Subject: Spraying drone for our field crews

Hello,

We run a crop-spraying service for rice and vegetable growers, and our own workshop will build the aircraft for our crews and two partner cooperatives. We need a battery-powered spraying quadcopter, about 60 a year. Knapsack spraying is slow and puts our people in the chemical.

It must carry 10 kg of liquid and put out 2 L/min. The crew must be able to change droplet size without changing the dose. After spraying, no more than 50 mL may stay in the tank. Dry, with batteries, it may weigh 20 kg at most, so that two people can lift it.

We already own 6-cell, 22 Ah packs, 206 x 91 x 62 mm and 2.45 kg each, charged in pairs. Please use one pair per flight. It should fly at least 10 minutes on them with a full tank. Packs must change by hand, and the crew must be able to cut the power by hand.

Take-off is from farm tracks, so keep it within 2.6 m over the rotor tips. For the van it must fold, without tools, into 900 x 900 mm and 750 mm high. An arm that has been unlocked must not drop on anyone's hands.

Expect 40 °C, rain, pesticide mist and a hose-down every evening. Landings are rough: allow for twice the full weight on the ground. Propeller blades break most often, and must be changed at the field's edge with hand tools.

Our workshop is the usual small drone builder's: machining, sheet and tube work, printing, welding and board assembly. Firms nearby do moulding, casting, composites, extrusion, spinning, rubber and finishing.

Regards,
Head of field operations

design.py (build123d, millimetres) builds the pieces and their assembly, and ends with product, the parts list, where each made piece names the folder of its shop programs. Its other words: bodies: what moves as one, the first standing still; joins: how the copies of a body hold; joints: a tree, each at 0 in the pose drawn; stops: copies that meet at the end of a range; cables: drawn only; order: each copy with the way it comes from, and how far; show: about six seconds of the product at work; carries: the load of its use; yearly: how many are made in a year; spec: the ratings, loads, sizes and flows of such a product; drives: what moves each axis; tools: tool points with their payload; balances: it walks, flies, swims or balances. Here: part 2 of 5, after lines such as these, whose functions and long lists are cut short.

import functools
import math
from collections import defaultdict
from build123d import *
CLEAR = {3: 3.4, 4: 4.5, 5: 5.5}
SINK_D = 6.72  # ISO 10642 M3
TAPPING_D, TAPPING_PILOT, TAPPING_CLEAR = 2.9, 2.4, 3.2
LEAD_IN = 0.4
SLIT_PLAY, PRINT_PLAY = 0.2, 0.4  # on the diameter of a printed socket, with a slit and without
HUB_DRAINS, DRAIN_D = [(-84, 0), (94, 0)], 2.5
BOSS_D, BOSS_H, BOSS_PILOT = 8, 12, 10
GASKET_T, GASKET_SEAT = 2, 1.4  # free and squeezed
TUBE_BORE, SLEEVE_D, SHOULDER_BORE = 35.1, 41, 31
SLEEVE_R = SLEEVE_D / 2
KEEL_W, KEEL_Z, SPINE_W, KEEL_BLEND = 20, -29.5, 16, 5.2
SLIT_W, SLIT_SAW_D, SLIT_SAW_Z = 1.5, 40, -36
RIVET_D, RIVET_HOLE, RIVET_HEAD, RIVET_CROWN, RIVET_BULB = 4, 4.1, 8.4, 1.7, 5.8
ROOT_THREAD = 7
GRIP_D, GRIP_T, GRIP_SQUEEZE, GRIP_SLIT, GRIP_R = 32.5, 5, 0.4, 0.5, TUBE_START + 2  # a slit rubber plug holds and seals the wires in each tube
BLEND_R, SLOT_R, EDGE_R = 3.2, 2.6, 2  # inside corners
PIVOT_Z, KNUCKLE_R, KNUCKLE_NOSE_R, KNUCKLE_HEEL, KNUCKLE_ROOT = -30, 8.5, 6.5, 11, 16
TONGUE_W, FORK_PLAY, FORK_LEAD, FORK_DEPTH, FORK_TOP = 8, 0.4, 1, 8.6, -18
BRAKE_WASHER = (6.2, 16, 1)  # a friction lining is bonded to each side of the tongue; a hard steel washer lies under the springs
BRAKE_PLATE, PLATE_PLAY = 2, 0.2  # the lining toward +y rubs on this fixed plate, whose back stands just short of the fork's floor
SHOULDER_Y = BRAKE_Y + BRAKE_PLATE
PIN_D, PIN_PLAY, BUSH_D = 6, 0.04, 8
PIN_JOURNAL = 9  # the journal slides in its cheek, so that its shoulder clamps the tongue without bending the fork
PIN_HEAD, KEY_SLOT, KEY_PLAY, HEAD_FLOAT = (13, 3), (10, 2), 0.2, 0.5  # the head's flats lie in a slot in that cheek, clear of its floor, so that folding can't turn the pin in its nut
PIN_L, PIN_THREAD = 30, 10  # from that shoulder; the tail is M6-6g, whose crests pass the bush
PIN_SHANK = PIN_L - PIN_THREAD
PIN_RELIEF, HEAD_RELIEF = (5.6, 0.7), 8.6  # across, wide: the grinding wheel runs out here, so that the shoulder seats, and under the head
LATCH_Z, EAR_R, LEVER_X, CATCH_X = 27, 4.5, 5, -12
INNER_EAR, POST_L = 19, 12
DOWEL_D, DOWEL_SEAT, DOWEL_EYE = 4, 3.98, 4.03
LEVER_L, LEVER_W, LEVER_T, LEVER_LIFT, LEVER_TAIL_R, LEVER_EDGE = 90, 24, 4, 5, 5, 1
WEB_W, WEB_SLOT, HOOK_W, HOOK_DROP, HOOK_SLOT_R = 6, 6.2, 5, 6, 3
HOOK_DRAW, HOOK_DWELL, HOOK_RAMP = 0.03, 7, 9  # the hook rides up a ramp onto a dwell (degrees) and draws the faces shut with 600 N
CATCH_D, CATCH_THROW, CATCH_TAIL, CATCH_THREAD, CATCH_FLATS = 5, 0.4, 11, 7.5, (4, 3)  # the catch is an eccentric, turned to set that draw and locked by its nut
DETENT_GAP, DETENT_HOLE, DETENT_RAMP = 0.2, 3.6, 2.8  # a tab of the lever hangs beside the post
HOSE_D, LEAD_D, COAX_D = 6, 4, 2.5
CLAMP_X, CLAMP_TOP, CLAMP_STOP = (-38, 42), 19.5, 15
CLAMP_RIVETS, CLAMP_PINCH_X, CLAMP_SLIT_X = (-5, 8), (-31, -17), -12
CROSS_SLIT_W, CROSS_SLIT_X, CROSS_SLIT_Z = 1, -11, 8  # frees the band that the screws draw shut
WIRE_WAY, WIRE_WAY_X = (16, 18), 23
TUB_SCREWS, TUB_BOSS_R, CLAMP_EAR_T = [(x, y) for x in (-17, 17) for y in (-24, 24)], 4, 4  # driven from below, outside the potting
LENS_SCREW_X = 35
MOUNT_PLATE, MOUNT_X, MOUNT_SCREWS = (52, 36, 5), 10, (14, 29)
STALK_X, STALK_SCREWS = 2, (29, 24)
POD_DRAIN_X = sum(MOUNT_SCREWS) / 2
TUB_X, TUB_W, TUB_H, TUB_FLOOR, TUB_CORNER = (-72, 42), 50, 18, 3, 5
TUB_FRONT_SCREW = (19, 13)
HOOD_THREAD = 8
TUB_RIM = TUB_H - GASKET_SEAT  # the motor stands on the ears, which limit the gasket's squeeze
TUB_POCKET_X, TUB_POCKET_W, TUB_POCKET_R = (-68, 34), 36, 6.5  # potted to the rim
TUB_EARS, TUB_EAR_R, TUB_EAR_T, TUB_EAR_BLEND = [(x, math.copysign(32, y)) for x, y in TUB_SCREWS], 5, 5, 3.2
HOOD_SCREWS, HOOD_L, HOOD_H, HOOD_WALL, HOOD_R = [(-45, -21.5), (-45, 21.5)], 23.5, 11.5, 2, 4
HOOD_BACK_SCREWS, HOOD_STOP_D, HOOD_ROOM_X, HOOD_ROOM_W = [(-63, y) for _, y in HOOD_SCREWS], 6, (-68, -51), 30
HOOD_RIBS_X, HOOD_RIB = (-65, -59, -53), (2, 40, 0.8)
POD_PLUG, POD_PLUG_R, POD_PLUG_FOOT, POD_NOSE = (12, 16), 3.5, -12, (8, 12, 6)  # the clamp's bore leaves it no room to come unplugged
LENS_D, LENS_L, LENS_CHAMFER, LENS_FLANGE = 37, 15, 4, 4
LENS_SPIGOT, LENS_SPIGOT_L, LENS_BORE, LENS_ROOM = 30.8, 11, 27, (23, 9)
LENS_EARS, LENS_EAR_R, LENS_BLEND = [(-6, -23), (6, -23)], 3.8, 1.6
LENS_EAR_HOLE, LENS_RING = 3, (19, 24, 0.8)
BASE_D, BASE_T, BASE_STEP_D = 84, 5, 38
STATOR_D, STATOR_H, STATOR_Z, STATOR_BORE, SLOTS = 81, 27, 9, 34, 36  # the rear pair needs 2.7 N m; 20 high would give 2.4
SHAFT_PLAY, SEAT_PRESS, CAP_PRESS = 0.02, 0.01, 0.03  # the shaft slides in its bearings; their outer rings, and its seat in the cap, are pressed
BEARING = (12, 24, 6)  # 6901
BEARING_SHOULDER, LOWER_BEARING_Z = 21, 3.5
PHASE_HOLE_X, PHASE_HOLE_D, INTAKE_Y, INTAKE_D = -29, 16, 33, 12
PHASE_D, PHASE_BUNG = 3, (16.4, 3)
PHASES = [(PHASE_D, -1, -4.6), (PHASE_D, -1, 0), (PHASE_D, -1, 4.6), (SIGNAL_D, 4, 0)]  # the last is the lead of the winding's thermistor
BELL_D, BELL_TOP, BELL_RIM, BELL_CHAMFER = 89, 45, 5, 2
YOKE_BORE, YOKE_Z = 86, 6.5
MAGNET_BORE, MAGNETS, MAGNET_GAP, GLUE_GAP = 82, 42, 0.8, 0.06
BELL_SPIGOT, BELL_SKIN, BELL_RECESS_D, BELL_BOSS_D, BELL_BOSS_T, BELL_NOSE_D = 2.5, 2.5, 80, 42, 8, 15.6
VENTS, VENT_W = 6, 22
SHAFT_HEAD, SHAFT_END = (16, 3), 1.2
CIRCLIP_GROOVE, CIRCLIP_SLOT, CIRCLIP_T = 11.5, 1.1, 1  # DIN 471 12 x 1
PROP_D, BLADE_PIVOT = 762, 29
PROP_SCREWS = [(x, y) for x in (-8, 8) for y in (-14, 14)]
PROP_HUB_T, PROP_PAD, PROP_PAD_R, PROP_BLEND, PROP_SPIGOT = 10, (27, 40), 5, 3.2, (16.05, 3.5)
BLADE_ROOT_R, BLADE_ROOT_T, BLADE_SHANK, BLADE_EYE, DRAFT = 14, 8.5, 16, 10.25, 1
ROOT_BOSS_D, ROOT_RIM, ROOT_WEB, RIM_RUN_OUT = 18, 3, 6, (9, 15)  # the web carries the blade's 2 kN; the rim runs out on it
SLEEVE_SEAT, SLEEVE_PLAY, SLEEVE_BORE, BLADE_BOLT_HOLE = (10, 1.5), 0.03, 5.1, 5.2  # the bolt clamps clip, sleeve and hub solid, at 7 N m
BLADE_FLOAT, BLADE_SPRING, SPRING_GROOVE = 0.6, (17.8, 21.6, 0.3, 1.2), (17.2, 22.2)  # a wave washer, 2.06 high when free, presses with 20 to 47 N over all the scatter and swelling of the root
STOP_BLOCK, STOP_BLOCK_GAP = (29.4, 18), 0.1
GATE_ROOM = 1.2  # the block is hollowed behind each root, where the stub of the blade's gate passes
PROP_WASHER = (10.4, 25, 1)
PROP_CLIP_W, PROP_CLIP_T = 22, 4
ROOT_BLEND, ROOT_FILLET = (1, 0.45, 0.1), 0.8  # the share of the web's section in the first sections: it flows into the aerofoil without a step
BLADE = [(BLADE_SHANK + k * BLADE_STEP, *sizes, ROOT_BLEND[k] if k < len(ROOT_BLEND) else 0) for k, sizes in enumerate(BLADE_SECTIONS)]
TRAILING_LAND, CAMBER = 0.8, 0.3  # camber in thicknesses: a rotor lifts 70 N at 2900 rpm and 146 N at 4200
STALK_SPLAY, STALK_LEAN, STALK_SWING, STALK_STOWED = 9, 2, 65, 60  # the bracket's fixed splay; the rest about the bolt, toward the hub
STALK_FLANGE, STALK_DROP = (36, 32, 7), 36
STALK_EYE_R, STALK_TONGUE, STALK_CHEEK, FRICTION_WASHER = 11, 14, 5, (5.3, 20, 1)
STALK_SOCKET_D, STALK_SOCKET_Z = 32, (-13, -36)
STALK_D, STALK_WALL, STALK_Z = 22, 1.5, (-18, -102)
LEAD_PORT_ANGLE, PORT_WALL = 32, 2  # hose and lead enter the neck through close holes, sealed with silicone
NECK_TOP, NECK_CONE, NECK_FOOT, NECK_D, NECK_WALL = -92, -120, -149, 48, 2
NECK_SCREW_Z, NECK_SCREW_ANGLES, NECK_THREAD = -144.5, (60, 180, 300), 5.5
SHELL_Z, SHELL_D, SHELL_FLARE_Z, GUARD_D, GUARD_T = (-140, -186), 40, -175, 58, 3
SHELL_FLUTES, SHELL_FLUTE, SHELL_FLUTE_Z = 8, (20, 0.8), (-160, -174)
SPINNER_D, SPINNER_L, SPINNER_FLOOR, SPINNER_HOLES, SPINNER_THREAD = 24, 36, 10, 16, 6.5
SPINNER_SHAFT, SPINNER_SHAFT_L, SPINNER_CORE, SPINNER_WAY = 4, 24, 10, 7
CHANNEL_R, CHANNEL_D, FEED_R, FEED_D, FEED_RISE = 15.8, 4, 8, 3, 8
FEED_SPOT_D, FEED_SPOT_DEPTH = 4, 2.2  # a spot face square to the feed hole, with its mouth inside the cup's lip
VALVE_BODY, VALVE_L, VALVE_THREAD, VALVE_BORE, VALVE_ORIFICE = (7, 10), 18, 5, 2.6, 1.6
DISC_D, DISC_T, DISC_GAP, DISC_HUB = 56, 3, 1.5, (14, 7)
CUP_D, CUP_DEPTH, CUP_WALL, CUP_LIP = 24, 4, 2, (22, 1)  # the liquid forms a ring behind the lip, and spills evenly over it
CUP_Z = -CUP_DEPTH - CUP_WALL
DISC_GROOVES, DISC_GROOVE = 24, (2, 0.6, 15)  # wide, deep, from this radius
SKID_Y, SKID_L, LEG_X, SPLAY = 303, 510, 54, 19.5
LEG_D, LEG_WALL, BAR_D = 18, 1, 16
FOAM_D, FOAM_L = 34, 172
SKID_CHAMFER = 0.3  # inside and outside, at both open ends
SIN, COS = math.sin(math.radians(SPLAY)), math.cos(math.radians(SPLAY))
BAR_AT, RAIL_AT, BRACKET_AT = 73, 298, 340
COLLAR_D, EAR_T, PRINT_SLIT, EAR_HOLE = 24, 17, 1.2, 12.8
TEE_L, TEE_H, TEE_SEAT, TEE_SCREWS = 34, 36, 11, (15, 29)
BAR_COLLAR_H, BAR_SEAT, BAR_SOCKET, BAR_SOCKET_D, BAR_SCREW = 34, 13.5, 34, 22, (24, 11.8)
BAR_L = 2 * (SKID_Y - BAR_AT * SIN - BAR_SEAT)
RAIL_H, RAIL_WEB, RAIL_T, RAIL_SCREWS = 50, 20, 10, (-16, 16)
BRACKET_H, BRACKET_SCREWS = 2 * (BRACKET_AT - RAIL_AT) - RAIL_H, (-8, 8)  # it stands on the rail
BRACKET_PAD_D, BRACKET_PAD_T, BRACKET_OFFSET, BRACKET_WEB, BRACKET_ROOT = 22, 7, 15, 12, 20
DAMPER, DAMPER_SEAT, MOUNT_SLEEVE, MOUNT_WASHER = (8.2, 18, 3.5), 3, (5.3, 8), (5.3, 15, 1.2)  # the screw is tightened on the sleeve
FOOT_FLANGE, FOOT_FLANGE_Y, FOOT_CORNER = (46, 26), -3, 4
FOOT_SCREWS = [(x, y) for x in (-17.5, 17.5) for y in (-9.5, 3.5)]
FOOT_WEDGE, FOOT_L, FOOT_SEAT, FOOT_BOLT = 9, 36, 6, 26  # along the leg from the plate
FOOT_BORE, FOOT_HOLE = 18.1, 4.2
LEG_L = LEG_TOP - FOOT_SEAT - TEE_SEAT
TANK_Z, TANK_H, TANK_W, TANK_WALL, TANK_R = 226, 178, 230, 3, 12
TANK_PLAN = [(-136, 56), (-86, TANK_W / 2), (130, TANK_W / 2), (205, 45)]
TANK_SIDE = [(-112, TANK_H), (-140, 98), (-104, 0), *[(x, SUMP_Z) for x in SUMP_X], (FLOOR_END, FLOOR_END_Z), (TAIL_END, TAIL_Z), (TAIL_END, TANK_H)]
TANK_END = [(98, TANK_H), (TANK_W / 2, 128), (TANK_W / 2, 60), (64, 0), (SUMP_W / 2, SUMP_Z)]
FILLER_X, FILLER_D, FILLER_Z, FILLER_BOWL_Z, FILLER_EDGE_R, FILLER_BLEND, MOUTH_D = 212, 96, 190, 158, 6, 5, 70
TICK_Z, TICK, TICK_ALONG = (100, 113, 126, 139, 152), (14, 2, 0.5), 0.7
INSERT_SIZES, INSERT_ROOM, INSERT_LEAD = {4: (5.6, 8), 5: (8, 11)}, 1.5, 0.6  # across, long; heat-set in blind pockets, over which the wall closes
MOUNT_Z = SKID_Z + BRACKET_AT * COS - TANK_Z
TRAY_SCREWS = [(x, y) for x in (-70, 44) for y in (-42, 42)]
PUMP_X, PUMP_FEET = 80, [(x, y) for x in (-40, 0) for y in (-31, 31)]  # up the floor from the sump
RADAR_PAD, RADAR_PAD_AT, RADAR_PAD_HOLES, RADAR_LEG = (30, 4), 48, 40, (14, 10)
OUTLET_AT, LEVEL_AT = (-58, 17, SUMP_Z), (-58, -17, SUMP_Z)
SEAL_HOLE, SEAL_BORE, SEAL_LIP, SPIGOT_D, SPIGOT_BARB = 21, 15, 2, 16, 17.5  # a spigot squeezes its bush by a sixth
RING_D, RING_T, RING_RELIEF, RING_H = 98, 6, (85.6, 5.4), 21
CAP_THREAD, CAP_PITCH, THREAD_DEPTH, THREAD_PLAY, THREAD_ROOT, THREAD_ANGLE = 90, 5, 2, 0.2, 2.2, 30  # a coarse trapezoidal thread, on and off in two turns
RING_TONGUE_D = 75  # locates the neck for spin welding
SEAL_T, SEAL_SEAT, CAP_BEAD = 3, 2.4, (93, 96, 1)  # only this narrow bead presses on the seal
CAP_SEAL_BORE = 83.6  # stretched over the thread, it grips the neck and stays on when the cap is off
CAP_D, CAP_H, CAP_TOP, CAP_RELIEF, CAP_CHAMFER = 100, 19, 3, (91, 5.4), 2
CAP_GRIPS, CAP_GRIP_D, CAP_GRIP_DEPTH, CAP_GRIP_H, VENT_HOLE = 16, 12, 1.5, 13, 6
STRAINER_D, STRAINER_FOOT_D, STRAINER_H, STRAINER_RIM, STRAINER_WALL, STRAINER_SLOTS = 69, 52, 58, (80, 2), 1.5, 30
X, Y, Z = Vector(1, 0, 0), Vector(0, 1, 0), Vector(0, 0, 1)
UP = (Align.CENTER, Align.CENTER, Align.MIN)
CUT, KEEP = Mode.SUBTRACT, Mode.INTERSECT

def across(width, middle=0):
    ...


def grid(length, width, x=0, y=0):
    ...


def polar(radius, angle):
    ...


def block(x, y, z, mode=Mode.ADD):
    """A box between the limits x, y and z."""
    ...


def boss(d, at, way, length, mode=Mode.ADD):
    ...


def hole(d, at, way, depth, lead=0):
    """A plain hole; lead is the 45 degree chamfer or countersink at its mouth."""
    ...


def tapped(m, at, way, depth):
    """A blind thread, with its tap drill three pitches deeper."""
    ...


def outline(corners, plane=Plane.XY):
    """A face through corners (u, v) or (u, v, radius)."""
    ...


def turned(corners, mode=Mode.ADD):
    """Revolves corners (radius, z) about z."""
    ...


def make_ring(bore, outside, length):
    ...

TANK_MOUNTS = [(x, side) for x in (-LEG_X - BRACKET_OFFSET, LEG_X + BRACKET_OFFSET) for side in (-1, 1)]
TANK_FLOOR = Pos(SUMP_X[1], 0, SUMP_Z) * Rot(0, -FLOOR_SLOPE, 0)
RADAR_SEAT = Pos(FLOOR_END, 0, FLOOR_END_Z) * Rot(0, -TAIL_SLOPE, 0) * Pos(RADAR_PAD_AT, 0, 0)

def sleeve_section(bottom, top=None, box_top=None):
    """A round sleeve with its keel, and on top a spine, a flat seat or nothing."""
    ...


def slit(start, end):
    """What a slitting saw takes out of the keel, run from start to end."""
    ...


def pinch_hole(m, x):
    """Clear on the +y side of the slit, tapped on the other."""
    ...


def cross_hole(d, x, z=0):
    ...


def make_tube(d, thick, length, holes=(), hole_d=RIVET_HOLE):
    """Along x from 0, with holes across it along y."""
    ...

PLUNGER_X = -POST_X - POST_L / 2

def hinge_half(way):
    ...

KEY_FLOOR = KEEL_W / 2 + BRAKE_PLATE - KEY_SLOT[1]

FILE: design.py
def make_outer_hinge():
    with BuildPart() as half:
        add(hinge_half(1))
        for side in (-1, 1):  # leaves the tongue
            block((-KNUCKLE_R, KNUCKLE_ROOT + 2 * BLEND_R), (side * TONGUE_W / 2, side * SLEEVE_R), (-SLEEVE_D, -SLEEVE_R), CUT)
        cross_hole(BUSH_D, 0, PIVOT_Z)
        cross_hole(DOWEL_SEAT, LEVER_X, LATCH_Z)
    return half.part


def make_brake_plate():
    """Its square back stands against the fork's floor, so that it can't turn."""
    bore, outside, _ = BRAKE_WASHER
    with BuildPart() as plate:
        with BuildSketch():
            Circle(outside / 2)
            Rectangle(FORK_DEPTH - PLATE_PLAY, outside, align=(Align.MAX, Align.CENTER))
            Circle(bore / 2, mode=CUT)
        extrude(amount=BRAKE_PLATE)
    return plate.part


DETENT_X, DETENT_Y = PLUNGER_X - LEVER_X, -SPINE_W / 2 - DETENT_GAP


def make_lever():
    """About its pivot. The hook's dwell is an arc about the pivot, so that no load can open it."""
    hook = LEVER_X - CATCH_X + CATCH_D / 2 - HOOK_DRAW
    tab = [(-LEVER_W / 2, LEVER_LIFT), (-LEVER_W / 2, -HOOK_DROP), (DETENT_Y - DETENT_RAMP, -HOOK_DROP), (DETENT_Y, DETENT_RAMP - HOOK_DROP), (DETENT_Y, LEVER_LIFT)]
    with BuildPart() as lever:
        extrude(outline([(EAR_R, -LEVER_W / 2), (EAR_R, LEVER_W / 2), (-LEVER_L, LEVER_W / 2, LEVER_TAIL_R), (-LEVER_L, -LEVER_W / 2, LEVER_TAIL_R)], Plane.XY.offset(LEVER_LIFT)), LEVER_T, Z)
        chamfer(lever.edges().group_by(Axis.Z)[-1], LEVER_EDGE)
        with BuildSketch(Plane.XZ):
            add(outline([(EAR_R, LEVER_LIFT), (EAR_R, -HOOK_DROP, EAR_R), (-hook - HOOK_W, -HOOK_DROP, EDGE_R), (-hook - HOOK_W, LEVER_LIFT)]))
            SlotArc(Edge.make_circle(hook - HOOK_SLOT_R, start_angle=180, end_angle=180 + HOOK_DWELL), 2 * HOOK_SLOT_R, mode=CUT)
            with Locations(Location(polar(hook - HOOK_SLOT_R, 180 + HOOK_DWELL), 270 + HOOK_DWELL - HOOK_RAMP)):
                Rectangle(2 * HOOK_DROP, 2 * HOOK_SLOT_R, align=(Align.MIN, Align.CENTER), mode=CUT)
            Circle(DOWEL_EYE / 2, mode=CUT)
        extrude(amount=WEB_W / 2, both=True)
        extrude(outline(tab, Plane.YZ.offset(DETENT_X)), POST_L / 2, both=True)
        hole(DETENT_HOLE, (DETENT_X, 0, 0), -Y, LEVER_W)  # the ramp pushes the plunger back, and it springs in here
    return lever.part


CATCH_END = (SPINE_W + WEB_SLOT) / 2 + CATCH_FLATS[1]


def make_catch_pin():
    """z = 0 is the eccentric's shoulder, which the nut draws against the far ear."""
    flats, flats_l = CATCH_FLATS
    with BuildPart() as pin:
        turned([(0, 0), (DOWEL_D / 2, 0), (DOWEL_D / 2, LEAD_IN - CATCH_TAIL), (DOWEL_D / 2 - LEAD_IN, -CATCH_TAIL), (0, -CATCH_TAIL)])
        boss(CATCH_D, (CATCH_THROW, 0, 0), Z, WEB_SLOT)
        boss(PIN_D - PIN_PLAY, (0, 0, WEB_SLOT), Z, CATCH_END - WEB_SLOT)
        for side in (-1, 1):
            block(across(PIN_D), (side * flats / 2, side * PIN_D), (CATCH_END - flats_l, CATCH_END), CUT)
    return pin.part


PIN_NECK = KEY_FLOOR + HEAD_FLOAT - SHOULDER_Y
PIN_END, PIN_FLATS = PIN_NECK + PIN_HEAD[1], KEY_SLOT[0] - KEY_PLAY


def make_hinge_pin():
    """z = 0 is its shoulder, which bears on the brake plate. The cheek holds it by the flats, and the nut sets the brake."""
    r, journal, tail, relief = (PIN_D - PIN_PLAY) / 2, (PIN_JOURNAL - PIN_PLAY) / 2, PIN_D / 2, PIN_RELIEF[0] / 2
    shank = [(relief, 0), (relief, -PIN_RELIEF[1]), (r, -PIN_RELIEF[1]), (r, -PIN_SHANK)]
    head = [(PIN_HEAD[0] / 2, PIN_END), (PIN_HEAD[0] / 2, PIN_NECK), (HEAD_RELIEF / 2, PIN_NECK), (HEAD_RELIEF / 2, PIN_NECK - PIN_RELIEF[1]), (journal, PIN_NECK - PIN_RELIEF[1])]
    with BuildPart() as pin:
        turned([(0, PIN_END), *head, (journal, 0), *shank, (tail, -PIN_SHANK), (tail, LEAD_IN - PIN_L), (tail - LEAD_IN, -PIN_L), (0, -PIN_L)])
        for side in (-1, 1):
            block(across(PIN_HEAD[0]), (side * PIN_FLATS / 2, side * PIN_HEAD[0]), (PIN_NECK, PIN_END), CUT)
    return pin.part


# ---------------------------------------------------------------- pods
def wire_way_sketch(size=WIRE_WAY, z=0):
    with BuildSketch() as way:
        with Locations((WIRE_WAY_X, 0)):
            RectangleRounded(*size[:2], POD_PLUG_R)
    return Pos(0, 0, z) * way.sketch


def plan_sketch(x, width, corner, ears=(), radius=0):
    """A plan between the limits x, with ears on its sides."""
    with BuildSketch() as plan:
        with Locations((sum(x) / 2, 0)):
            Rectangle(x[1] - x[0], width)
        if corner:
            fillet(plan.vertices(), corner)
        if ears:
            with Locations(*{(u, 0) for u, _ in ears}):
                SlotCenterToCenter(2 * ears[-1][1], 2 * radius, rotation=90)
            fillet(plan.vertices().filter_by(lambda v: abs(abs(v.Y) - width / 2) < 0.01 and abs(v.X) < TUB_W / 2), TUB_EAR_BLEND)
    return plan.sketch


def clamp_seat_sketch():
    return plan_sketch(CLAMP_X, SLEEVE_D, 0, TUB_SCREWS, TUB_BOSS_R)


def make_pod_clamp():
    start, end = CLAMP_X
    with BuildPart() as clamp:
        extrude(Pos(start, 0, 0) * sleeve_section(KEEL_Z, box_top=CLAMP_TOP), end - start, X)
        extrude(Pos(0, 0, CLAMP_TOP) * clamp_seat_sketch(), CLAMP_EAR_T, -Z)
        hole(TUBE_BORE, (start, 0, 0), X, CLAMP_STOP - start, LEAD_IN)
        hole(SHOULDER_BORE, (end, 0, 0), -X, end - start, LEAD_IN)
        slit(start - SLIT_SAW_D, CLAMP_SLIT_X)
        block(across(CROSS_SLIT_W, CROSS_SLIT_X), across(2 * SLEEVE_D), (KEEL_Z, CROSS_SLIT_Z), CUT)
        for x in CLAMP_PINCH_X:
            pinch_hole(4, x)
        for x in CLAMP_RIVETS:
            cross_hole(RIVET_HOLE, x)
        cross_hole(3, LENS_SCREW_X)
        extrude(wire_way_sketch(), CLAMP_TOP, Z, mode=CUT)
        for x, y in TUB_SCREWS:
            hole(CLEAR[3], (x, y, CLAMP_TOP), -Z, CLAMP_EAR_T)
        for x in MOUNT_SCREWS:
            tapped(3, (x, 0, KEEL_Z), Z, ROOT_THREAD)
        hole(DRAIN_D, (POD_DRAIN_X, 0, KEEL_Z), Z, -KEEL_Z)
    return clamp.part


def tub_sketch(ears=(), radius=0):
    return plan_sketch(TUB_X, TUB_W, TUB_CORNER, ears, radius)


def tub_pocket_sketch():
    return Pos(0, 0, TUB_FLOOR) * plan_sketch(TUB_POCKET_X, TUB_POCKET_W, TUB_POCKET_R)


def motor_seat_sketch():
    with BuildSketch() as seats:
        with Locations(*TUB_EARS):
            Circle(TUB_EAR_R)
    return seats.sketch


def make_controller_tub():
    with BuildPart() as tub:
        extrude(tub_sketch(TUB_SCREWS, TUB_BOSS_R), TUB_RIM, Z)
        extrude(Pos(0, 0, TUB_RIM) * tub_sketch(TUB_EARS, TUB_EAR_R), TUB_EAR_T - GASKET_SEAT, -Z)
        extrude(Pos(0, 0, TUB_RIM) * motor_seat_sketch(), GASKET_SEAT, Z)
        extrude(tub_pocket_sketch(), TUB_H, Z, mode=CUT)
        extrude(wire_way_sketch([size + SLIT_PLAY for size in POD_PLUG]), TUB_FLOOR, Z, mode=CUT)
        for x, y in TUB_SCREWS:
            tapped(3, (x, y, 0), Z, ROOT_THREAD)
        for x, y in TUB_EARS + HOOD_BACK_SCREWS:
            hole(CLEAR[3], (x, y, 0), Z, TUB_H)
        for x, y in HOOD_SCREWS:
            tapped(3, (x, y, TUB_RIM), -Z, HOOD_THREAD)
        tapped(3, (TUB_X[1], *TUB_FRONT_SCREW), -X, ROOT_THREAD)
    return tub.part


def make_tub_gasket():
    """It lies on rim and potting, under motor and hood, and closes round the capacitor and round the phase sockets."""
    with BuildPart() as gasket:
        with BuildSketch():
            Circle(BASE_D / 2)
            Rectangle(-TUB_X[0], TUB_W, align=(Align.MAX, Align.CENTER))
            add(tub_sketch(), mode=KEEP)
            add(plan_sketch(HOOD_ROOM_X, HOOD_ROOM_W, 1), mode=CUT)
            with Locations((PHASE_HOLE_X, 0)):
                Circle(PHASE_HOLE_D / 2, mode=CUT)
            for x, y in HOOD_SCREWS + HOOD_BACK_SCREWS:
                SlotCenterPoint((x, 2 * y), (x, y), HOOD_STOP_D + PRINT_PLAY, mode=CUT)
        extrude(amount=GASKET_T)
    return gasket.part


def make_tub_hood():
    """Closes the tub behind the motor, over the controller's capacitors."""
    back = TUB_X[0]
    with BuildPart() as hood:
        extrude(outline([(back, -TUB_W / 2, TUB_CORNER), (back + HOOD_L, -TUB_W / 2), (back + HOOD_L, TUB_W / 2), (back, TUB_W / 2, TUB_CORNER)]), HOOD_H, Z)
        fillet(hood.edges().group_by(Axis.Z)[-1].sort_by(Axis.X)[:-1], HOOD_R)
        with BuildSketch(Plane.XY.offset(HOOD_H)):
            with Locations(*[(x, 0) for x in HOOD_RIBS_X]):
                SlotOverall(HOOD_RIB[1], HOOD_RIB[0], rotation=90)
        extrude(amount=HOOD_RIB[2])
        block((back + HOOD_L, 0), across(TUB_W), (0, HOOD_WALL))
        hole(BASE_D + 0.4, (0, 0, 0), Z, HOOD_H)
        block(HOOD_ROOM_X, across(HOOD_ROOM_W), (0, HOOD_H - HOOD_WALL), CUT)
        for x, y in HOOD_SCREWS + HOOD_BACK_SCREWS:  # these limit the gasket's squeeze
            boss(HOOD_STOP_D, (x, y, 0), -Z, GASKET_SEAT)
        for x, y in HOOD_BACK_SCREWS:
            hole(TAPPING_PILOT, (x, y, -GASKET_SEAT), Z, BOSS_PILOT, LEAD_IN)
        for x, y in HOOD_SCREWS:
            hole(CLEAR[3], (x, y, HOOD_WALL), -Z, HOOD_WALL + GASKET_SEAT)
    return hood.part


def make_mount_plate():
    length, width, thick = MOUNT_PLATE
    with BuildPart() as plate:
        with BuildSketch():
            with Locations((MOUNT_X, 0)):
                RectangleRounded(length, width, 4)
        extrude(amount=thick)
        for x in MOUNT_SCREWS:
            hole(CLEAR[3], (x, 0, 0), Z, thick, (SINK_D - CLEAR[3]) / 2)
        for x, y in grid(*STALK_SCREWS, STALK_X):
            hole(3, (x, y, 0), Z, thick)
        hole(4, (STALK_X, 0, 0), Z, thick)
        hole(DRAIN_D, (POD_DRAIN_X, 0, 0), Z, thick)
    return plate.part


def make_lens():
    """z runs out of the pod from the clamp's end face; the ears hang toward -y."""
    with BuildPart() as lens:
        turned([(0, -LENS_SPIGOT_L), (LENS_SPIGOT / 2, -LENS_SPIGOT_L), (LENS_SPIGOT / 2, 0), (LENS_D / 2, 0), (LENS_D / 2, LENS_L - LENS_CHAMFER), (LENS_D / 2 - LENS_CHAMFER, LENS_L), (0, LENS_L)])
        with BuildSketch() as flange:
            Circle(LENS_D / 2)
            with Locations(*[(x, y / 2) for x, y in LENS_EARS]):
                SlotCenterToCenter(-LENS_EARS[0][1], 2 * LENS_EAR_R, rotation=90)
            fillet(flange.vertices().filter_by(lambda v: v.Y < 0 and abs(math.hypot(v.X, v.Y) - LENS_D / 2) < 0.01), LENS_BLEND)
        extrude(amount=LENS_FLANGE)
        hole(LENS_BORE, (0, 0, -LENS_SPIGOT_L), Z, LENS_SPIGOT_L)
        hole(LENS_ROOM[0], (0, 0, 0), Z, LENS_ROOM[1])
        add(Pos(0, 0, LENS_L - LENS_RING[2]) * make_ring(*LENS_RING), mode=CUT)
        for x, y in LENS_EARS:
            hole(LENS_EAR_HOLE, (x, y, 0), Z, LENS_FLANGE)
        hole(CLEAR[3], (-LENS_D, 0, LENS_SCREW_X - CLAMP_X[1]), X, 2 * LENS_D)
    return lens.part


def make_motor_base():
    top, seat, post = STATOR_Z + STATOR_H, (BEARING[1] - SEAT_PRESS) / 2, (STATOR_BORE - GLUE_GAP) / 2
    lower = LOWER_BEARING_Z + BEARING[2]
    with BuildPart() as base:
        turned([(BASE_D / 2, 0), (BASE_D / 2, BASE_T), (BASE_STEP_D / 2, BASE_T), (BASE_STEP_D / 2, STATOR_Z), (post, STATOR_Z), (post, top - LEAD_IN), (post - LEAD_IN, top), (0, top), (0, 0)])
        hole(2 * seat, (0, 0, top), -Z, BEARING[2], LEAD_IN)
        hole(2 * seat, (0, 0, 0), Z, lower, LEAD_IN)
        hole(BEARING_SHOULDER, (0, 0, 0), Z, top)
        hole(PHASE_HOLE_D, (PHASE_HOLE_X, 0, 0), Z, BASE_T)
        for y in (-INTAKE_Y, INTAKE_Y):
            hole(INTAKE_D, (0, y, 0), Z, BASE_T)
        for x, y in TUB_EARS:
            hole(3, (x, y, 0), Z, BASE_T)
    return base.part


def make_phase_bung():
    d, thick = PHASE_BUNG
    with BuildPart() as bung:
        Cylinder(d / 2, thick, align=UP)
        for lead, x, y in PHASES:
            hole(lead - GRIP_SQUEEZE / 2, (x, y, 0), Z, thick)
    return bung.part


def make_bell_cap():
    """Its top is z = 0. The slots in its rim throw the cooling air out; its recess takes the balancing putty."""
    r, spigot, nose = BELL_D / 2, (YOKE_BORE - GLUE_GAP) / 2, STATOR_Z + STATOR_H - BELL_TOP
    low = -BELL_RIM - BELL_SPIGOT
    with BuildPart() as cap:
        turned([(0, 0), (r - BELL_CHAMFER, 0), (r, -BELL_CHAMFER), (r, -BELL_RIM), (spigot, -BELL_RIM), (spigot, low + LEAD_IN), (spigot - LEAD_IN, low), (BELL_BOSS_D / 2, low), (BELL_BOSS_D / 2, -BELL_BOSS_T), (BELL_NOSE_D / 2, -BELL_BOSS_T), (BELL_NOSE_D / 2, nose), (0, nose)])
        with BuildSketch(Plane.XY.offset(-BELL_SKIN)):
            Circle(BELL_RECESS_D / 2)
            with PolarLocations(r, VENTS):
                Rectangle(BELL_D / 4, VENT_W)
            Circle(BELL_BOSS_D / 2, mode=CUT)
        extrude(amount=-BELL_BOSS_T, mode=CUT)
        hole(BEARING[0], (0, 0, 0), -Z, -nose, LEAD_IN)
        for x, y in PROP_SCREWS:
            hole(3, (x, y, 0), -Z, BELL_BOSS_T)
    return cap.part


YOKE_H = BELL_TOP - BELL_RIM - YOKE_Z


def make_yoke():
    return make_ring(YOKE_BORE, BELL_D, YOKE_H)


SHAFT_L = BELL_TOP - SHAFT_END
SHAFT_GROOVE = LOWER_BEARING_Z - BELL_TOP
SHAFT_SEAT_L = BELL_TOP - STATOR_Z - STATOR_H - 0.5


def make_rotor_shaft():
    """The underside of its head, which centres the propeller hub, is z = 0."""
    r, seat, head, high = (BEARING[0] - SHAFT_PLAY) / 2, (BEARING[0] + CAP_PRESS) / 2, SHAFT_HEAD[0] / 2, SHAFT_HEAD[1]
    with BuildPart() as shaft:
        turned([(0, high), (head - LEAD_IN, high), (head, high - LEAD_IN), (head, 0), (seat, 0), (seat, -SHAFT_SEAT_L), (r, -SHAFT_SEAT_L), (r, SHAFT_GROOVE), (CIRCLIP_GROOVE / 2, SHAFT_GROOVE), (CIRCLIP_GROOVE / 2, SHAFT_GROOVE - CIRCLIP_SLOT), (r, SHAFT_GROOVE - CIRCLIP_SLOT), (r, LEAD_IN - SHAFT_L), (r - LEAD_IN, -SHAFT_L), (0, -SHAFT_L)])
    return shaft.part


BLADE_STACK = BLADE_FLOAT + BLADE_ROOT_T + 2 * PROP_WASHER[2]
BLADE_SLEEVE = (SLEEVE_BORE, SLEEVE_SEAT[0] - SLEEVE_PLAY, SLEEVE_SEAT[1] + BLADE_STACK)
SPRING_DEPTH = BLADE_SPRING[3] - BLADE_FLOAT


def make_propeller_hub():
    with BuildPart() as hub:
        with BuildSketch() as plan:
            SlotCenterToCenter(2 * BLADE_PIVOT, 2 * BLADE_ROOT_R)
            RectangleRounded(*PROP_PAD, PROP_PAD_R / 2)
            fillet(plan.vertices().filter_by(lambda v: abs(abs(v.Y) - BLADE_ROOT_R) < 0.01 and abs(v.X) < BLADE_PIVOT - 1), PROP_BLEND)
        extrude(amount=PROP_HUB_T)
        with BuildSketch(Plane.XY.offset(PROP_HUB_T)):
            Rectangle(*STOP_BLOCK)
            with GridLocations(2 * BLADE_PIVOT, 0, 2, 1):
                Circle(BLADE_ROOT_R + GATE_ROOM, mode=CUT)
        extrude(amount=BLADE_STACK - STOP_BLOCK_GAP)
        hole(PROP_SPIGOT[0], (0, 0, 0), Z, PROP_SPIGOT[1], LEAD_IN)
        for x, y in PROP_SCREWS:
            hole(CLEAR[3], (x, y, 0), Z, PROP_HUB_T)
        for x in (-BLADE_PIVOT, BLADE_PIVOT):
            hole(5, (x, 0, 0), Z, PROP_HUB_T)
            hole(SLEEVE_SEAT[0], (x, 0, PROP_HUB_T), -Z, SLEEVE_SEAT[1])
            add(Pos(x, 0, PROP_HUB_T - SPRING_DEPTH) * make_ring(*SPRING_GROOVE, SPRING_DEPTH), mode=CUT)
    return hub.part


def make_propeller_clip():
    with BuildPart() as clip:
        with BuildSketch():
            SlotCenterToCenter(2 * BLADE_PIVOT, PROP_CLIP_W)
            with GridLocations(2 * BLADE_PIVOT, 0, 2, 1):
                Circle(BLADE_BOLT_HOLE / 2, mode=CUT)
        extrude(amount=PROP_CLIP_T)
    return clip.part


def make_blade_sleeve():
    return make_ring(*BLADE_SLEEVE)


NOSE_END = 1 / 16  # of the chord
NOSE_STEPS, CHORD_STEPS = [(k / 12) ** 2 for k in range(4)], [(k / 8) ** 2 for k in range(2, 9)]


def root_point(u, side):
    """The place in the web's drafted section that flows into this place of the aerofoil."""
    rise = side * ROOT_WEB / 2 * min(math.sqrt(u / NOSE_END), 1)
    along = max(u - NOSE_END, 0) / (1 - NOSE_END)
    return (1 - 2 * along) * (BLADE_ROOT_R - abs(rise) * math.tan(math.radians(DRAFT))), rise


def blade_point(row, u, side, hand):
    """At u of the chord from the leading edge: side is 1 on the back, -1 on the face, 0 on the camber line."""
    x, lead, trail, twist, thick, share = row
    half = thick * (1.48 * math.sqrt(u) - 0.63 * u - 1.76 * u**2 + 1.42 * u**3 - 0.51 * u**4) + u * TRAILING_LAND / 2
    y = lead + (trail - lead) * u
    z = y * math.tan(math.radians(twist)) + 4 * CAMBER * thick * u * (1 - u) * min(twist / 9, 1) + side * half
    root_y, root_z = root_point(u, side)
    return Vector(x, hand * (y + share * (root_y - y)), z + share * (root_z - z))


def aerofoil(row, hand):
    """A section across the blade, nose toward hand * y: on each side a nose, a flank and half the trailing edge's land."""
    edges = []
    for side in (1, -1):
        for steps in (NOSE_STEPS, CHORD_STEPS):
            edges.append(Edge.make_spline([blade_point(row, u, side, hand) for u in steps], parameters=list(range(len(steps)))))
        edges.append(Edge.make_line(*(blade_point(row, 1, end, hand) for end in (side, 0))))
    return Wire(edges)


def blade_root_sketch(less=0):
    with BuildSketch() as root:
        Circle(BLADE_ROOT_R - less)
        Rectangle(BLADE_SHANK + ROOT_RIM + less, 2 * (BLADE_ROOT_R - less), align=(Align.MIN, Align.CENTER))
    return root.sketch

def make_blade(hand):
    """About its pivot, along x. hand is 1 for a rotor that turns anticlockwise from above."""
    (start, end), top, web = RIM_RUN_OUT, BLADE_ROOT_T / 2, ROOT_WEB / 2
    with BuildPart() as recess:
        extrude(Pos(0, 0, web) * blade_root_sketch(ROOT_RIM), top, Z)
        hole(ROOT_BOSS_D, (0, 0, 0), Z, BLADE_ROOT_T)
        fillet(recess.edges().group_by(Axis.Z)[0], ROOT_FILLET)
        extrude(outline([(start, top), (end, web), (2 * end, web), (2 * end, top)], Plane.XZ), 2 * BLADE_ROOT_R, both=True)
    with BuildPart() as blade:
        for way in (1, -1):
            extrude(blade_root_sketch(), way * top, taper=DRAFT)
        add([recess.part, Rot(180, 0, 0) * recess.part], mode=CUT)
        split(bisect_by=Plane.YZ.offset(BLADE_SHANK), keep=Keep.BOTTOM)
        hole(BLADE_EYE, (0, 0, -top), Z, BLADE_ROOT_T)
        add(Solid.make_loft([aerofoil(row, hand) for row in BLADE]))
    return blade.part


def make_ccw_blade():
    return make_blade(1)


def make_cw_blade():
    return make_blade(-1)


# ---------------------------------------------------------------- stalks: about the knuckle, whose bolt lies across the arm, along y
STALK_FORK = STALK_TONGUE + 2 * FRICTION_WASHER[2]


def eye_sketch(reach):
    """The knuckle's round eye, running out straight to z = reach."""
    return outline([(-STALK_EYE_R, reach), (-STALK_EYE_R, math.copysign(STALK_EYE_R, -reach), STALK_EYE_R - 0.1), (STALK_EYE_R, math.copysign(STALK_EYE_R, -reach), STALK_EYE_R - 0.1), (STALK_EYE_R, reach)], Plane.XZ)


def stalk_fork(splay=STALK_SPLAY):
    """The knuckle's place under the bracket's flange."""
    return Rot(splay, 0, 0) * Pos(0, 0, -STALK_DROP)


def make_stalk_bracket():
    """Its flange lies on z = 0. Turned half round, it splays the other way."""
    length, width, thick = STALK_FLANGE
    roof, ridge = STALK_EYE_R + 4, STALK_EYE_R / math.sin(math.radians(STALK_SWING))
    eaves = ridge - STALK_EYE_R / math.tan(math.radians(STALK_SWING))
    with BuildPart() as fork:
        extrude(eye_sketch(STALK_DROP - thick / 2), STALK_FORK / 2 + STALK_CHEEK, both=True)
        block(across(length), across(STALK_FORK), (-STALK_DROP, roof), CUT)
        gable = [(-STALK_EYE_R, roof), (-STALK_EYE_R, eaves), (0, ridge), (STALK_EYE_R, eaves), (STALK_EYE_R, roof)]
        extrude(outline(gable, Plane.XZ), STALK_TONGUE / 2 - 0.5, both=True)  # stops the tongue both ways
        hole(2 * STALK_EYE_R + 2 * PRINT_PLAY, (0, -STALK_FORK / 2, 0), Y, STALK_FORK)
        hole(CLEAR[5] - 0.3, (0, -length, 0), Y, 2 * length)
    with BuildPart() as bracket:
        with BuildSketch():
            RectangleRounded(length, width, 4)
            with Locations(*grid(*STALK_SCREWS)):
                Circle(CLEAR[3] / 2, mode=CUT)
        extrude(amount=-thick)
        add(stalk_fork() * fork.part)
    return bracket.part


def make_stalk_knuckle():
    top, foot = STALK_SOCKET_Z
    r = STALK_SOCKET_D / 2
    with BuildPart() as knuckle:
        turned([(0, top), (r, top), (r, foot + 12), (r - 3, foot), (0, foot)])
        extrude(eye_sketch(top), STALK_TONGUE / 2, both=True)
        hole(STALK_D + PRINT_PLAY, (0, 0, foot), Z, STALK_Z[0] - foot, LEAD_IN)
        hole(CLEAR[5] - 0.3, (0, -r, 0), Y, 2 * r)
    return knuckle.part


def make_stalk_tube():
    return make_tube(STALK_D, STALK_WALL, STALK_Z[0] - STALK_Z[1])


SHELL_SPIGOT = NECK_D - 2 * NECK_WALL - PRINT_PLAY
NECK_PORTS = [(HOSE_D, CHANNEL_R, 0), (LEAD_D, *polar(CHANNEL_R, LEAD_PORT_ANGLE))]


def make_atomiser_neck():
    r, inner, seat = NECK_D / 2, NECK_D / 2 - NECK_WALL, (STALK_D + PRINT_PLAY) / 2
    with BuildPart() as neck:
        turned([(0, NECK_TOP), (seat + NECK_WALL, NECK_TOP), (r, NECK_CONE, 10), (r, NECK_FOOT), (0, NECK_FOOT)])
        for d, x, y in NECK_PORTS:
            boss(d + 2 * PORT_WALL, (x, y, NECK_TOP), -Z, NECK_TOP - NECK_CONE)
        turned([(0, NECK_TOP), (seat, NECK_TOP), (seat, STALK_Z[1]), (seat - STALK_WALL, STALK_Z[1]), (seat - STALK_WALL, STALK_Z[1] - 1), (inner, NECK_CONE, 8), (inner, NECK_FOOT), (0, NECK_FOOT)], CUT)
        for d, x, y in NECK_PORTS:
            hole(d + 0.2, (x, y, NECK_TOP), -Z, NECK_TOP - NECK_CONE)
        hole(DRAIN_D, (0, 0, SHELL_Z[0] + 0.5), X, NECK_D)
        for angle in NECK_SCREW_ANGLES:
            hole(CLEAR[3], (0, 0, NECK_SCREW_Z), X.rotate(Axis.Z, angle), NECK_D)
    return neck.part


FEED_WAY = Vector(CHANNEL_R - FEED_R, 0, FEED_RISE).normalized()
FEED_SPOT = Vector(FEED_R, 0, SHELL_Z[1]) + FEED_WAY * FEED_SPOT_DEPTH


def make_atomiser_shell():
    """The liquid runs down the channel in its wall, cools the motor, and is led inward to the cup of the disc."""
    top, foot = SHELL_Z
    with BuildPart() as shell:
        turned([(0, top), (SHELL_SPIGOT / 2 - LEAD_IN, top), (SHELL_SPIGOT / 2, top - LEAD_IN), (SHELL_SPIGOT / 2, NECK_FOOT), (NECK_D / 2, NECK_FOOT), (NECK_D / 2, NECK_FOOT - 2), (SHELL_D / 2, NECK_FOOT - 10), (SHELL_D / 2, SHELL_FLARE_Z), (GUARD_D / 2, foot + GUARD_T), (GUARD_D / 2, foot), (0, foot)])
        hole(SPINNER_D + 0.1, (0, 0, top), -Z, top - foot - SPINNER_FLOOR, LEAD_IN)
        hole(SPINNER_WAY, (0, 0, foot), Z, SPINNER_FLOOR)
        for y in across(SPINNER_HOLES):
            hole(CLEAR[3], (0, y, foot), Z, SPINNER_FLOOR, (SINK_D - CLEAR[3]) / 2)
        hole(CHANNEL_D, (CHANNEL_R, 0, top), -Z, top - foot - FEED_RISE + 1)
        hole(FEED_D, Vector(CHANNEL_R, 0, foot + FEED_RISE), -FEED_WAY, 2 * FEED_RISE)
        hole(FEED_SPOT_D, FEED_SPOT, -FEED_WAY, FEED_RISE)
        tapped(5, (CHANNEL_R, 0, top), -Z, VALVE_THREAD + 1)
        with Locations((0, 0, SHELL_FLUTE_Z[1])), PolarLocations((SHELL_D + SHELL_FLUTE[0]) / 2 - SHELL_FLUTE[1], SHELL_FLUTES, 180 / SHELL_FLUTES):
            Cylinder(SHELL_FLUTE[0] / 2, SHELL_FLUTE_Z[0] - SHELL_FLUTE_Z[1], align=UP, mode=CUT)
        for angle in NECK_SCREW_ANGLES:
            tapped(3, (*polar(SHELL_SPIGOT / 2, angle), NECK_SCREW_Z), -X.rotate(Axis.Z, angle), NECK_THREAD)
    return shell.part


def make_spray_disc():
    """Its grooved face is z = 0."""
    wide, deep, start = DISC_GROOVE
    with BuildPart() as disc:
        lip, hub, outside = CUP_LIP[0] / 2, DISC_HUB[0] / 2, CUP_D / 2 + CUP_WALL
        cup = [(0, -CUP_DEPTH), (CUP_D / 2, -CUP_DEPTH), (CUP_D / 2, -CUP_LIP[1]), (lip, -CUP_LIP[1]), (lip, 0)]
        turned([*cup, (DISC_D / 2, 0), (DISC_D / 2, 1 - DISC_T), (outside, -DISC_T), (outside, CUP_Z), (hub, CUP_Z), (hub, CUP_Z - DISC_HUB[1]), (0, CUP_Z - DISC_HUB[1])])
        with BuildSketch():
            with PolarLocations(DISC_D / 2, DISC_GROOVES):
                SlotCenterToCenter(DISC_D - 2 * start, wide)
        extrude(amount=-deep, mode=CUT)
        hole(DOWEL_EYE, (0, 0, 0), -Z, DISC_HUB[1] - CUP_Z)
        hole(3, (-DISC_HUB[0], 0, CUP_Z - DISC_HUB[1] / 2), X, 2 * DISC_HUB[0])  # two set screws keep it in balance
    return disc.part


# ---------------------------------------------------------------- landing gear: z runs up the leg, y inward
LEG_BORE = LEG_D + SLIT_PLAY


def pinch_pilot(at, way):
    """For a tapping screw across a printed slit: clear toward way, a pilot hole on the other side."""
    hole(TAPPING_CLEAR, at, way, EAR_T / 2)
    hole(TAPPING_PILOT, at, -way, EAR_T / 2)


def pinch_ear(x, way, height, screws):
    """Ears beside the leg at x, with their slit and screws."""
    reach = x + way * (EAR_HOLE + 4)
    extrude(outline([(x, -height / 2), (reach, -height / 2, 3), (reach, height / 2, 3), (x, height / 2)], Plane.XZ), EAR_T / 2, both=True)
    block((x, reach), across(PRINT_SLIT), across(2 * RAIL_H), CUT)
    for z in screws:
        pinch_pilot((x + way * EAR_HOLE, 0, z), -Y)


def make_leg():
    return make_tube(LEG_D, LEG_WALL, LEG_L, [LEG_L + FOOT_SEAT - FOOT_BOLT], FOOT_HOLE)


def make_skid():
    with BuildPart() as skid:
        add(make_tube(LEG_D, LEG_WALL, SKID_L))
        chamfer(skid.edges().filter_by(GeomType.CIRCLE), SKID_CHAMFER)
    return skid.part


def make_cross_bar():
    return make_tube(BAR_D, LEG_WALL, BAR_L)


def make_skid_sleeve():
    return make_ring(LEG_D, FOAM_D, FOAM_L)


def make_skid_tee():
    with BuildPart() as tee:
        boss(COLLAR_D, (-TEE_L / 2, 0, 0), X, TEE_L)
        boss(COLLAR_D, (0, 0, 0), Z, TEE_H)
        extrude(outline([(-TEE_L / 2, 0), (TEE_L / 2, 0), (TEE_L / 2, TEE_H - 2, 4), (-TEE_L / 2, TEE_H - 2, 4)], Plane.XZ), EAR_T / 2, both=True)
        hole(LEG_BORE, (-TEE_L / 2, 0, 0), X, TEE_L, LEAD_IN)
        hole(LEG_BORE, (0, 0, TEE_H), -Z, TEE_H - TEE_SEAT, LEAD_IN)
        block(across(TEE_L), across(PRINT_SLIT), (0, TEE_H), CUT)
        for x in (-EAR_HOLE, EAR_HOLE):
            for z in TEE_SCREWS:
                pinch_pilot((x, 0, z), -Y)
    return tee.part


LEVEL = Rot(SPLAY, 0, 0)  # turns a leg's frame upright again
BAR_SCREWS = [LEVEL * Pos(0, BAR_SCREW[0], z) for z in (-BAR_SCREW[1], BAR_SCREW[1])]


def make_bar_collar():
    way, high = Y.rotate(Axis.X, SPLAY), BAR_SCREW[1] + 4
    with BuildPart() as collar:
        Cylinder(COLLAR_D / 2, BAR_COLLAR_H)
        boss(BAR_SOCKET_D, (0, 0, 0), way, BAR_SOCKET)
        extrude(LEVEL * outline([(0, 3 - high), (BAR_SOCKET - 5, -high, 3), (BAR_SOCKET - 5, high, 3), (0, high - 3)], Plane.YZ), EAR_T / 2, both=True)
        hole(LEG_BORE, (0, 0, -BAR_COLLAR_H), Z, 2 * BAR_COLLAR_H)
        hole(BAR_D + SLIT_PLAY, way * BAR_SOCKET, -way, BAR_SOCKET - BAR_SEAT, LEAD_IN)
        block(across(PRINT_SLIT), (0, 2 * BAR_SOCKET), across(2 * BAR_COLLAR_H), CUT)
        for at in BAR_SCREWS:
            pinch_pilot(at.position, -X)
    return collar.part


def make_leg_rail():
    low, waist = -RAIL_H / 2, RAIL_WEB / 2
    with BuildPart() as rail:
        half = [(LEG_X, low), (LEG_X - 28, -waist, 40)], [(LEG_X - 20, waist, 20), (LEG_X, waist + 10)]
        extrude(outline([*half[0], *[(-u, *r) for u, *r in half[0][::-1] + half[1][::-1]], *half[1]], Plane.XZ), RAIL_T / 2, both=True)
        for way in (-1, 1):
            boss(COLLAR_D, (way * LEG_X, 0, low), Z, RAIL_H)
            pinch_ear(way * LEG_X, way, RAIL_H - 6, RAIL_SCREWS)
            hole(LEG_BORE, (way * LEG_X, 0, -low), -Z, RAIL_H, LEAD_IN)
    return rail.part


BRACKET_REACH = SKID_Y - BRACKET_AT * SIN - TANK_W / 2 - DAMPER_SEAT
MOUNT_L = DAMPER_SEAT + BRACKET_PAD_T


def make_tank_bracket(hand):
    """Its pad stands aside of the leg toward hand * x, where a driver reaches the screw."""
    way, pad = Y.rotate(Axis.X, SPLAY), X * hand * BRACKET_OFFSET
    back = BRACKET_REACH - BRACKET_PAD_T
    with BuildPart() as bracket:
        Cylinder(COLLAR_D / 2, BRACKET_H)
        waist, root = BRACKET_WEB / 2, BRACKET_ROOT / 2
        plan = [(-root, 0), (root, 0), (waist, back / 2, 40), (waist, back, 1), (BRACKET_OFFSET, back), (BRACKET_OFFSET, BRACKET_REACH), (-waist, BRACKET_REACH, 4), (-waist, back / 2, 40)]
        extrude(LEVEL * outline([(hand * u, *rest) for u, *rest in plan]), BRACKET_PAD_D / 2, both=True)
        boss(BRACKET_PAD_D, pad + way * back, way, BRACKET_PAD_T)
        pinch_ear(0, -hand, BRACKET_H - 6, BRACKET_SCREWS)
        hole(LEG_BORE, (0, 0, -BRACKET_H), Z, 2 * BRACKET_H)
        hole(MOUNT_SLEEVE[1] + SLIT_PLAY, pad + way * back, way, BRACKET_PAD_T)
    return bracket.part


def make_right_hand_bracket():
    return make_tank_bracket(1)


def make_left_hand_bracket():
    return make_tank_bracket(-1)


LEG_DOWN = -Z.rotate(Axis.X, -SPLAY)


def make_leg_socket():
    """Upright: its flange lies on z = 0 under the bottom plate, and the leg leaves outward, toward -y."""
    with BuildPart() as socket:
        with BuildSketch():
            with Locations((0, FOOT_FLANGE_Y)):
                RectangleRounded(*FOOT_FLANGE, FOOT_CORNER)
            with Locations(*FOOT_SCREWS):
                Circle(1.5, mode=CUT)
        extrude(amount=-FOOT_L)
        split(bisect_by=Plane(LEG_DOWN * FOOT_WEDGE, z_dir=LEG_DOWN), keep=Keep.BOTTOM)
        boss(COLLAR_D, LEG_DOWN * FOOT_WEDGE, LEG_DOWN, FOOT_L - FOOT_WEDGE)
        hole(FOOT_BORE, LEG_DOWN * FOOT_L, -LEG_DOWN, FOOT_L - FOOT_SEAT, LEAD_IN)
        hole(FOOT_HOLE, LEG_DOWN * FOOT_BOLT - X * COLLAR_D, X, 2 * COLLAR_D)
    return socket.part


# ---------------------------------------------------------------- tank
@functools.cache
def tank_core():
    """The tank's facets, one corner radius inside its skin."""
    views = ((TANK_PLAN + [(x, -y) for x, y in TANK_PLAN[::-1]], Plane.XY), (TANK_SIDE, Plane.XZ), (TANK_END + [(-y, z) for y, z in TANK_END[::-1]], Plane.YZ))
    with BuildPart() as core:
        for k, (corners, plane) in enumerate(views):
            with BuildSketch() as view:
                add(outline(corners))
                offset(amount=-TANK_R, kind=Kind.INTERSECTION)
            extrude(plane * view.sketch, 2 * TANK_W, both=True, mode=KEEP if k else Mode.ADD)
    return core.part


@functools.cache
def tank_body(less=0):
    """The tank as a solid, its skin moved in by less."""
    r, top = FILLER_D / 2 - less, FILLER_Z - less
    with BuildPart() as body:
        add(tank_core().solid().offset_3d([], TANK_R - less, kind=Kind.ARC))
        bowl = outline([(0, top), (r, top, FILLER_EDGE_R - less), (r, FILLER_BOWL_Z - r, r - 8), (0, FILLER_BOWL_Z - r)], Plane.XZ)
        revolve(Pos(FILLER_X, 0, 0) * bowl, Axis((FILLER_X, 0, 0), Z))
        fillet(body.edges(Select.NEW), FILLER_BLEND + less)
    return body.part


def level_ticks():
    (x0, y0), (x1, y1) = TANK_PLAN[:2]
    with BuildPart() as ticks:
        with Locations(*[Location((x0 + (x1 - x0) * TICK_ALONG, -y0 - (y1 - y0) * TICK_ALONG, z), math.degrees(math.atan2(y0 - y1, x1 - x0))) for z in TICK_Z]):
            Box(TICK[0], 2 * TICK[2], TICK[1])
    return ticks.part


INSERTS = {  # by thread, each with z into the tank
    5: [
        *[Plane((x, side * TANK_W / 2, MOUNT_Z), z_dir=Y * -side).location for x, side in TANK_MOUNTS],
        *[Plane((x, y, TANK_H), z_dir=-Z).location for x, y in TRAY_SCREWS],
    ],
    4: [
        *[TANK_FLOOR * Pos(PUMP_X + x, y, 0) for x, y in PUMP_FEET],
        *[RADAR_SEAT * Pos(0, y, 0) for y in across(RADAR_PAD_HOLES)],
    ],
}
POCKETS = {m: (d / 2, length + INSERT_ROOM) for m, (d, length) in INSERT_SIZES.items()}  # radius, depth


def insert_boss(m):
    r, top = (size + TANK_WALL for size in POCKETS[m])
    with BuildPart() as dome:
        turned([(0, 1), (r + 0.5, 1), (r, top, TANK_WALL), (0, top)])
    return dome.part


def make_tank():
    with BuildPart() as tank:
        add(tank_body())
        add(tank_body(TANK_WALL), mode=CUT)
        add(level_ticks(), mode=CUT)
        hole(RING_TONGUE_D, (FILLER_X, 0, FILLER_Z), -Z, 2 * TANK_WALL)
        for m, places in INSERTS.items():
            with Locations(*places):
                add(insert_boss(m))
                Cylinder(*POCKETS[m], align=UP, mode=CUT)
        for at in (OUTLET_AT, LEVEL_AT):
            hole(SEAL_HOLE, at, Z, 2 * TANK_WALL)
    return tank.part


FLANK = math.tan(math.radians(THREAD_ANGLE / 2))
NECK_ROOT_R, CAP_BORE_R, CAP_ROOT_R = CAP_THREAD / 2 - THREAD_DEPTH, CAP_THREAD / 2 - THREAD_DEPTH + THREAD_PLAY, CAP_THREAD / 2 + THREAD_PLAY
NECK_LEAD, CAP_LEAD = (CAP_THREAD - RING_RELIEF[0]) / 2, CAP_RELIEF[0] / 2 - CAP_BORE_R  # both ends of each thread are chamfered past its root, and leave no feather edge
CAP_Z = RING_T + SEAL_SEAT + CAP_BEAD[2]
NECK_GROOVE_Z = RING_H + CAP_PITCH
CAP_GROOVE_Z = RING_H - CAP_Z + THREAD_ROOT + (CAP_ROOT_R - NECK_ROOT_R) * FLANK - 0.04  # the seal holds the cap up against the flanks


def threaded_ring(corners, root, mouth, start):
    """With a right-hand groove from the radius root to mouth, which passes +x at the height start and winds down from there."""
    wide = THREAD_ROOT / 2 + abs(mouth - root) * FLANK
    section = outline([(root, -THREAD_ROOT / 2), (mouth, -wide), (mouth, wide), (root, THREAD_ROOT / 2)], Plane.XZ)
    turn = Solid.sweep(section.face(), Wire([Edge.make_helix(CAP_PITCH, CAP_PITCH, root)]), is_frenet=True)
    with BuildPart() as ring:
        turned(corners)
        for k in range(1, 5):
            add(Pos(0, 0, start - k * CAP_PITCH) * turn, mode=CUT)
    return ring.part


def make_filler_neck():
    r, relief, start = CAP_THREAD / 2, RING_RELIEF[0] / 2, RING_T + RING_RELIEF[1]
    blank = [(relief, start), (r, start + NECK_LEAD), (r, RING_H - NECK_LEAD), (relief, RING_H)]
    with BuildPart() as neck:
        tongue = [(MOUTH_D / 2, -TANK_WALL), (RING_TONGUE_D / 2, -TANK_WALL), (RING_TONGUE_D / 2, 0)]
        turned([*tongue, (RING_D / 2, 0), (RING_D / 2, RING_T), (relief, RING_T), (relief, RING_H), (MOUTH_D / 2, RING_H)])
        add(threaded_ring(blank, NECK_ROOT_R, r + 0.5, NECK_GROOVE_Z))
    return neck.part


def make_cap_seal():
    return make_ring(CAP_SEAL_BORE, RING_D, SEAL_T)


CAP_THREAD_L = CAP_H - CAP_TOP - CAP_RELIEF[1]


def make_filler_cap():
    """Its rim is z = 0; the bead under it bears on the seal."""
    r, roof, relief = CAP_D / 2, CAP_H - CAP_TOP, CAP_RELIEF[0] / 2
    blank = [(relief, 0), (relief, CAP_THREAD_L), (CAP_BORE_R, CAP_THREAD_L - CAP_LEAD), (CAP_BORE_R, CAP_LEAD)]
    with BuildPart() as cap:
        turned([(r, 0), (r, CAP_H - CAP_CHAMFER), (r - CAP_CHAMFER, CAP_H), (VENT_HOLE / 2, CAP_H), (VENT_HOLE / 2, roof), (relief, roof), (relief, 0)])
        add(threaded_ring(blank, CAP_ROOT_R, CAP_BORE_R - 0.5, CAP_GROOVE_Z))
        add(Pos(0, 0, -CAP_BEAD[2]) * make_ring(*CAP_BEAD))
        with BuildSketch(Plane.XY.offset(CAP_H)):
            with PolarLocations(r - CAP_GRIP_DEPTH + CAP_GRIP_D / 2, CAP_GRIPS):
                Circle(CAP_GRIP_D / 2)
        extrude(amount=-CAP_GRIP_H, mode=CUT)
    return cap.part


def make_strainer():
    """It hangs by its rim on the filler neck, from z = 0."""
    r, foot, t = STRAINER_D / 2, STRAINER_FOOT_D / 2, STRAINER_WALL
    with BuildPart() as strainer:
        turned([(r - t, STRAINER_RIM[1]), (STRAINER_RIM[0] / 2, STRAINER_RIM[1]), (STRAINER_RIM[0] / 2, 0), (r, 0), (r, -10), (foot, -STRAINER_H), (0, -STRAINER_H), (0, t - STRAINER_H), (foot - t, t - STRAINER_H), (r - t, -10)])
        with Locations((0, 0, -STRAINER_H)), PolarLocations(r - 8, STRAINER_SLOTS):
            Box(18, 0.8, STRAINER_H * 0.6, align=UP, mode=CUT)
    return strainer.part
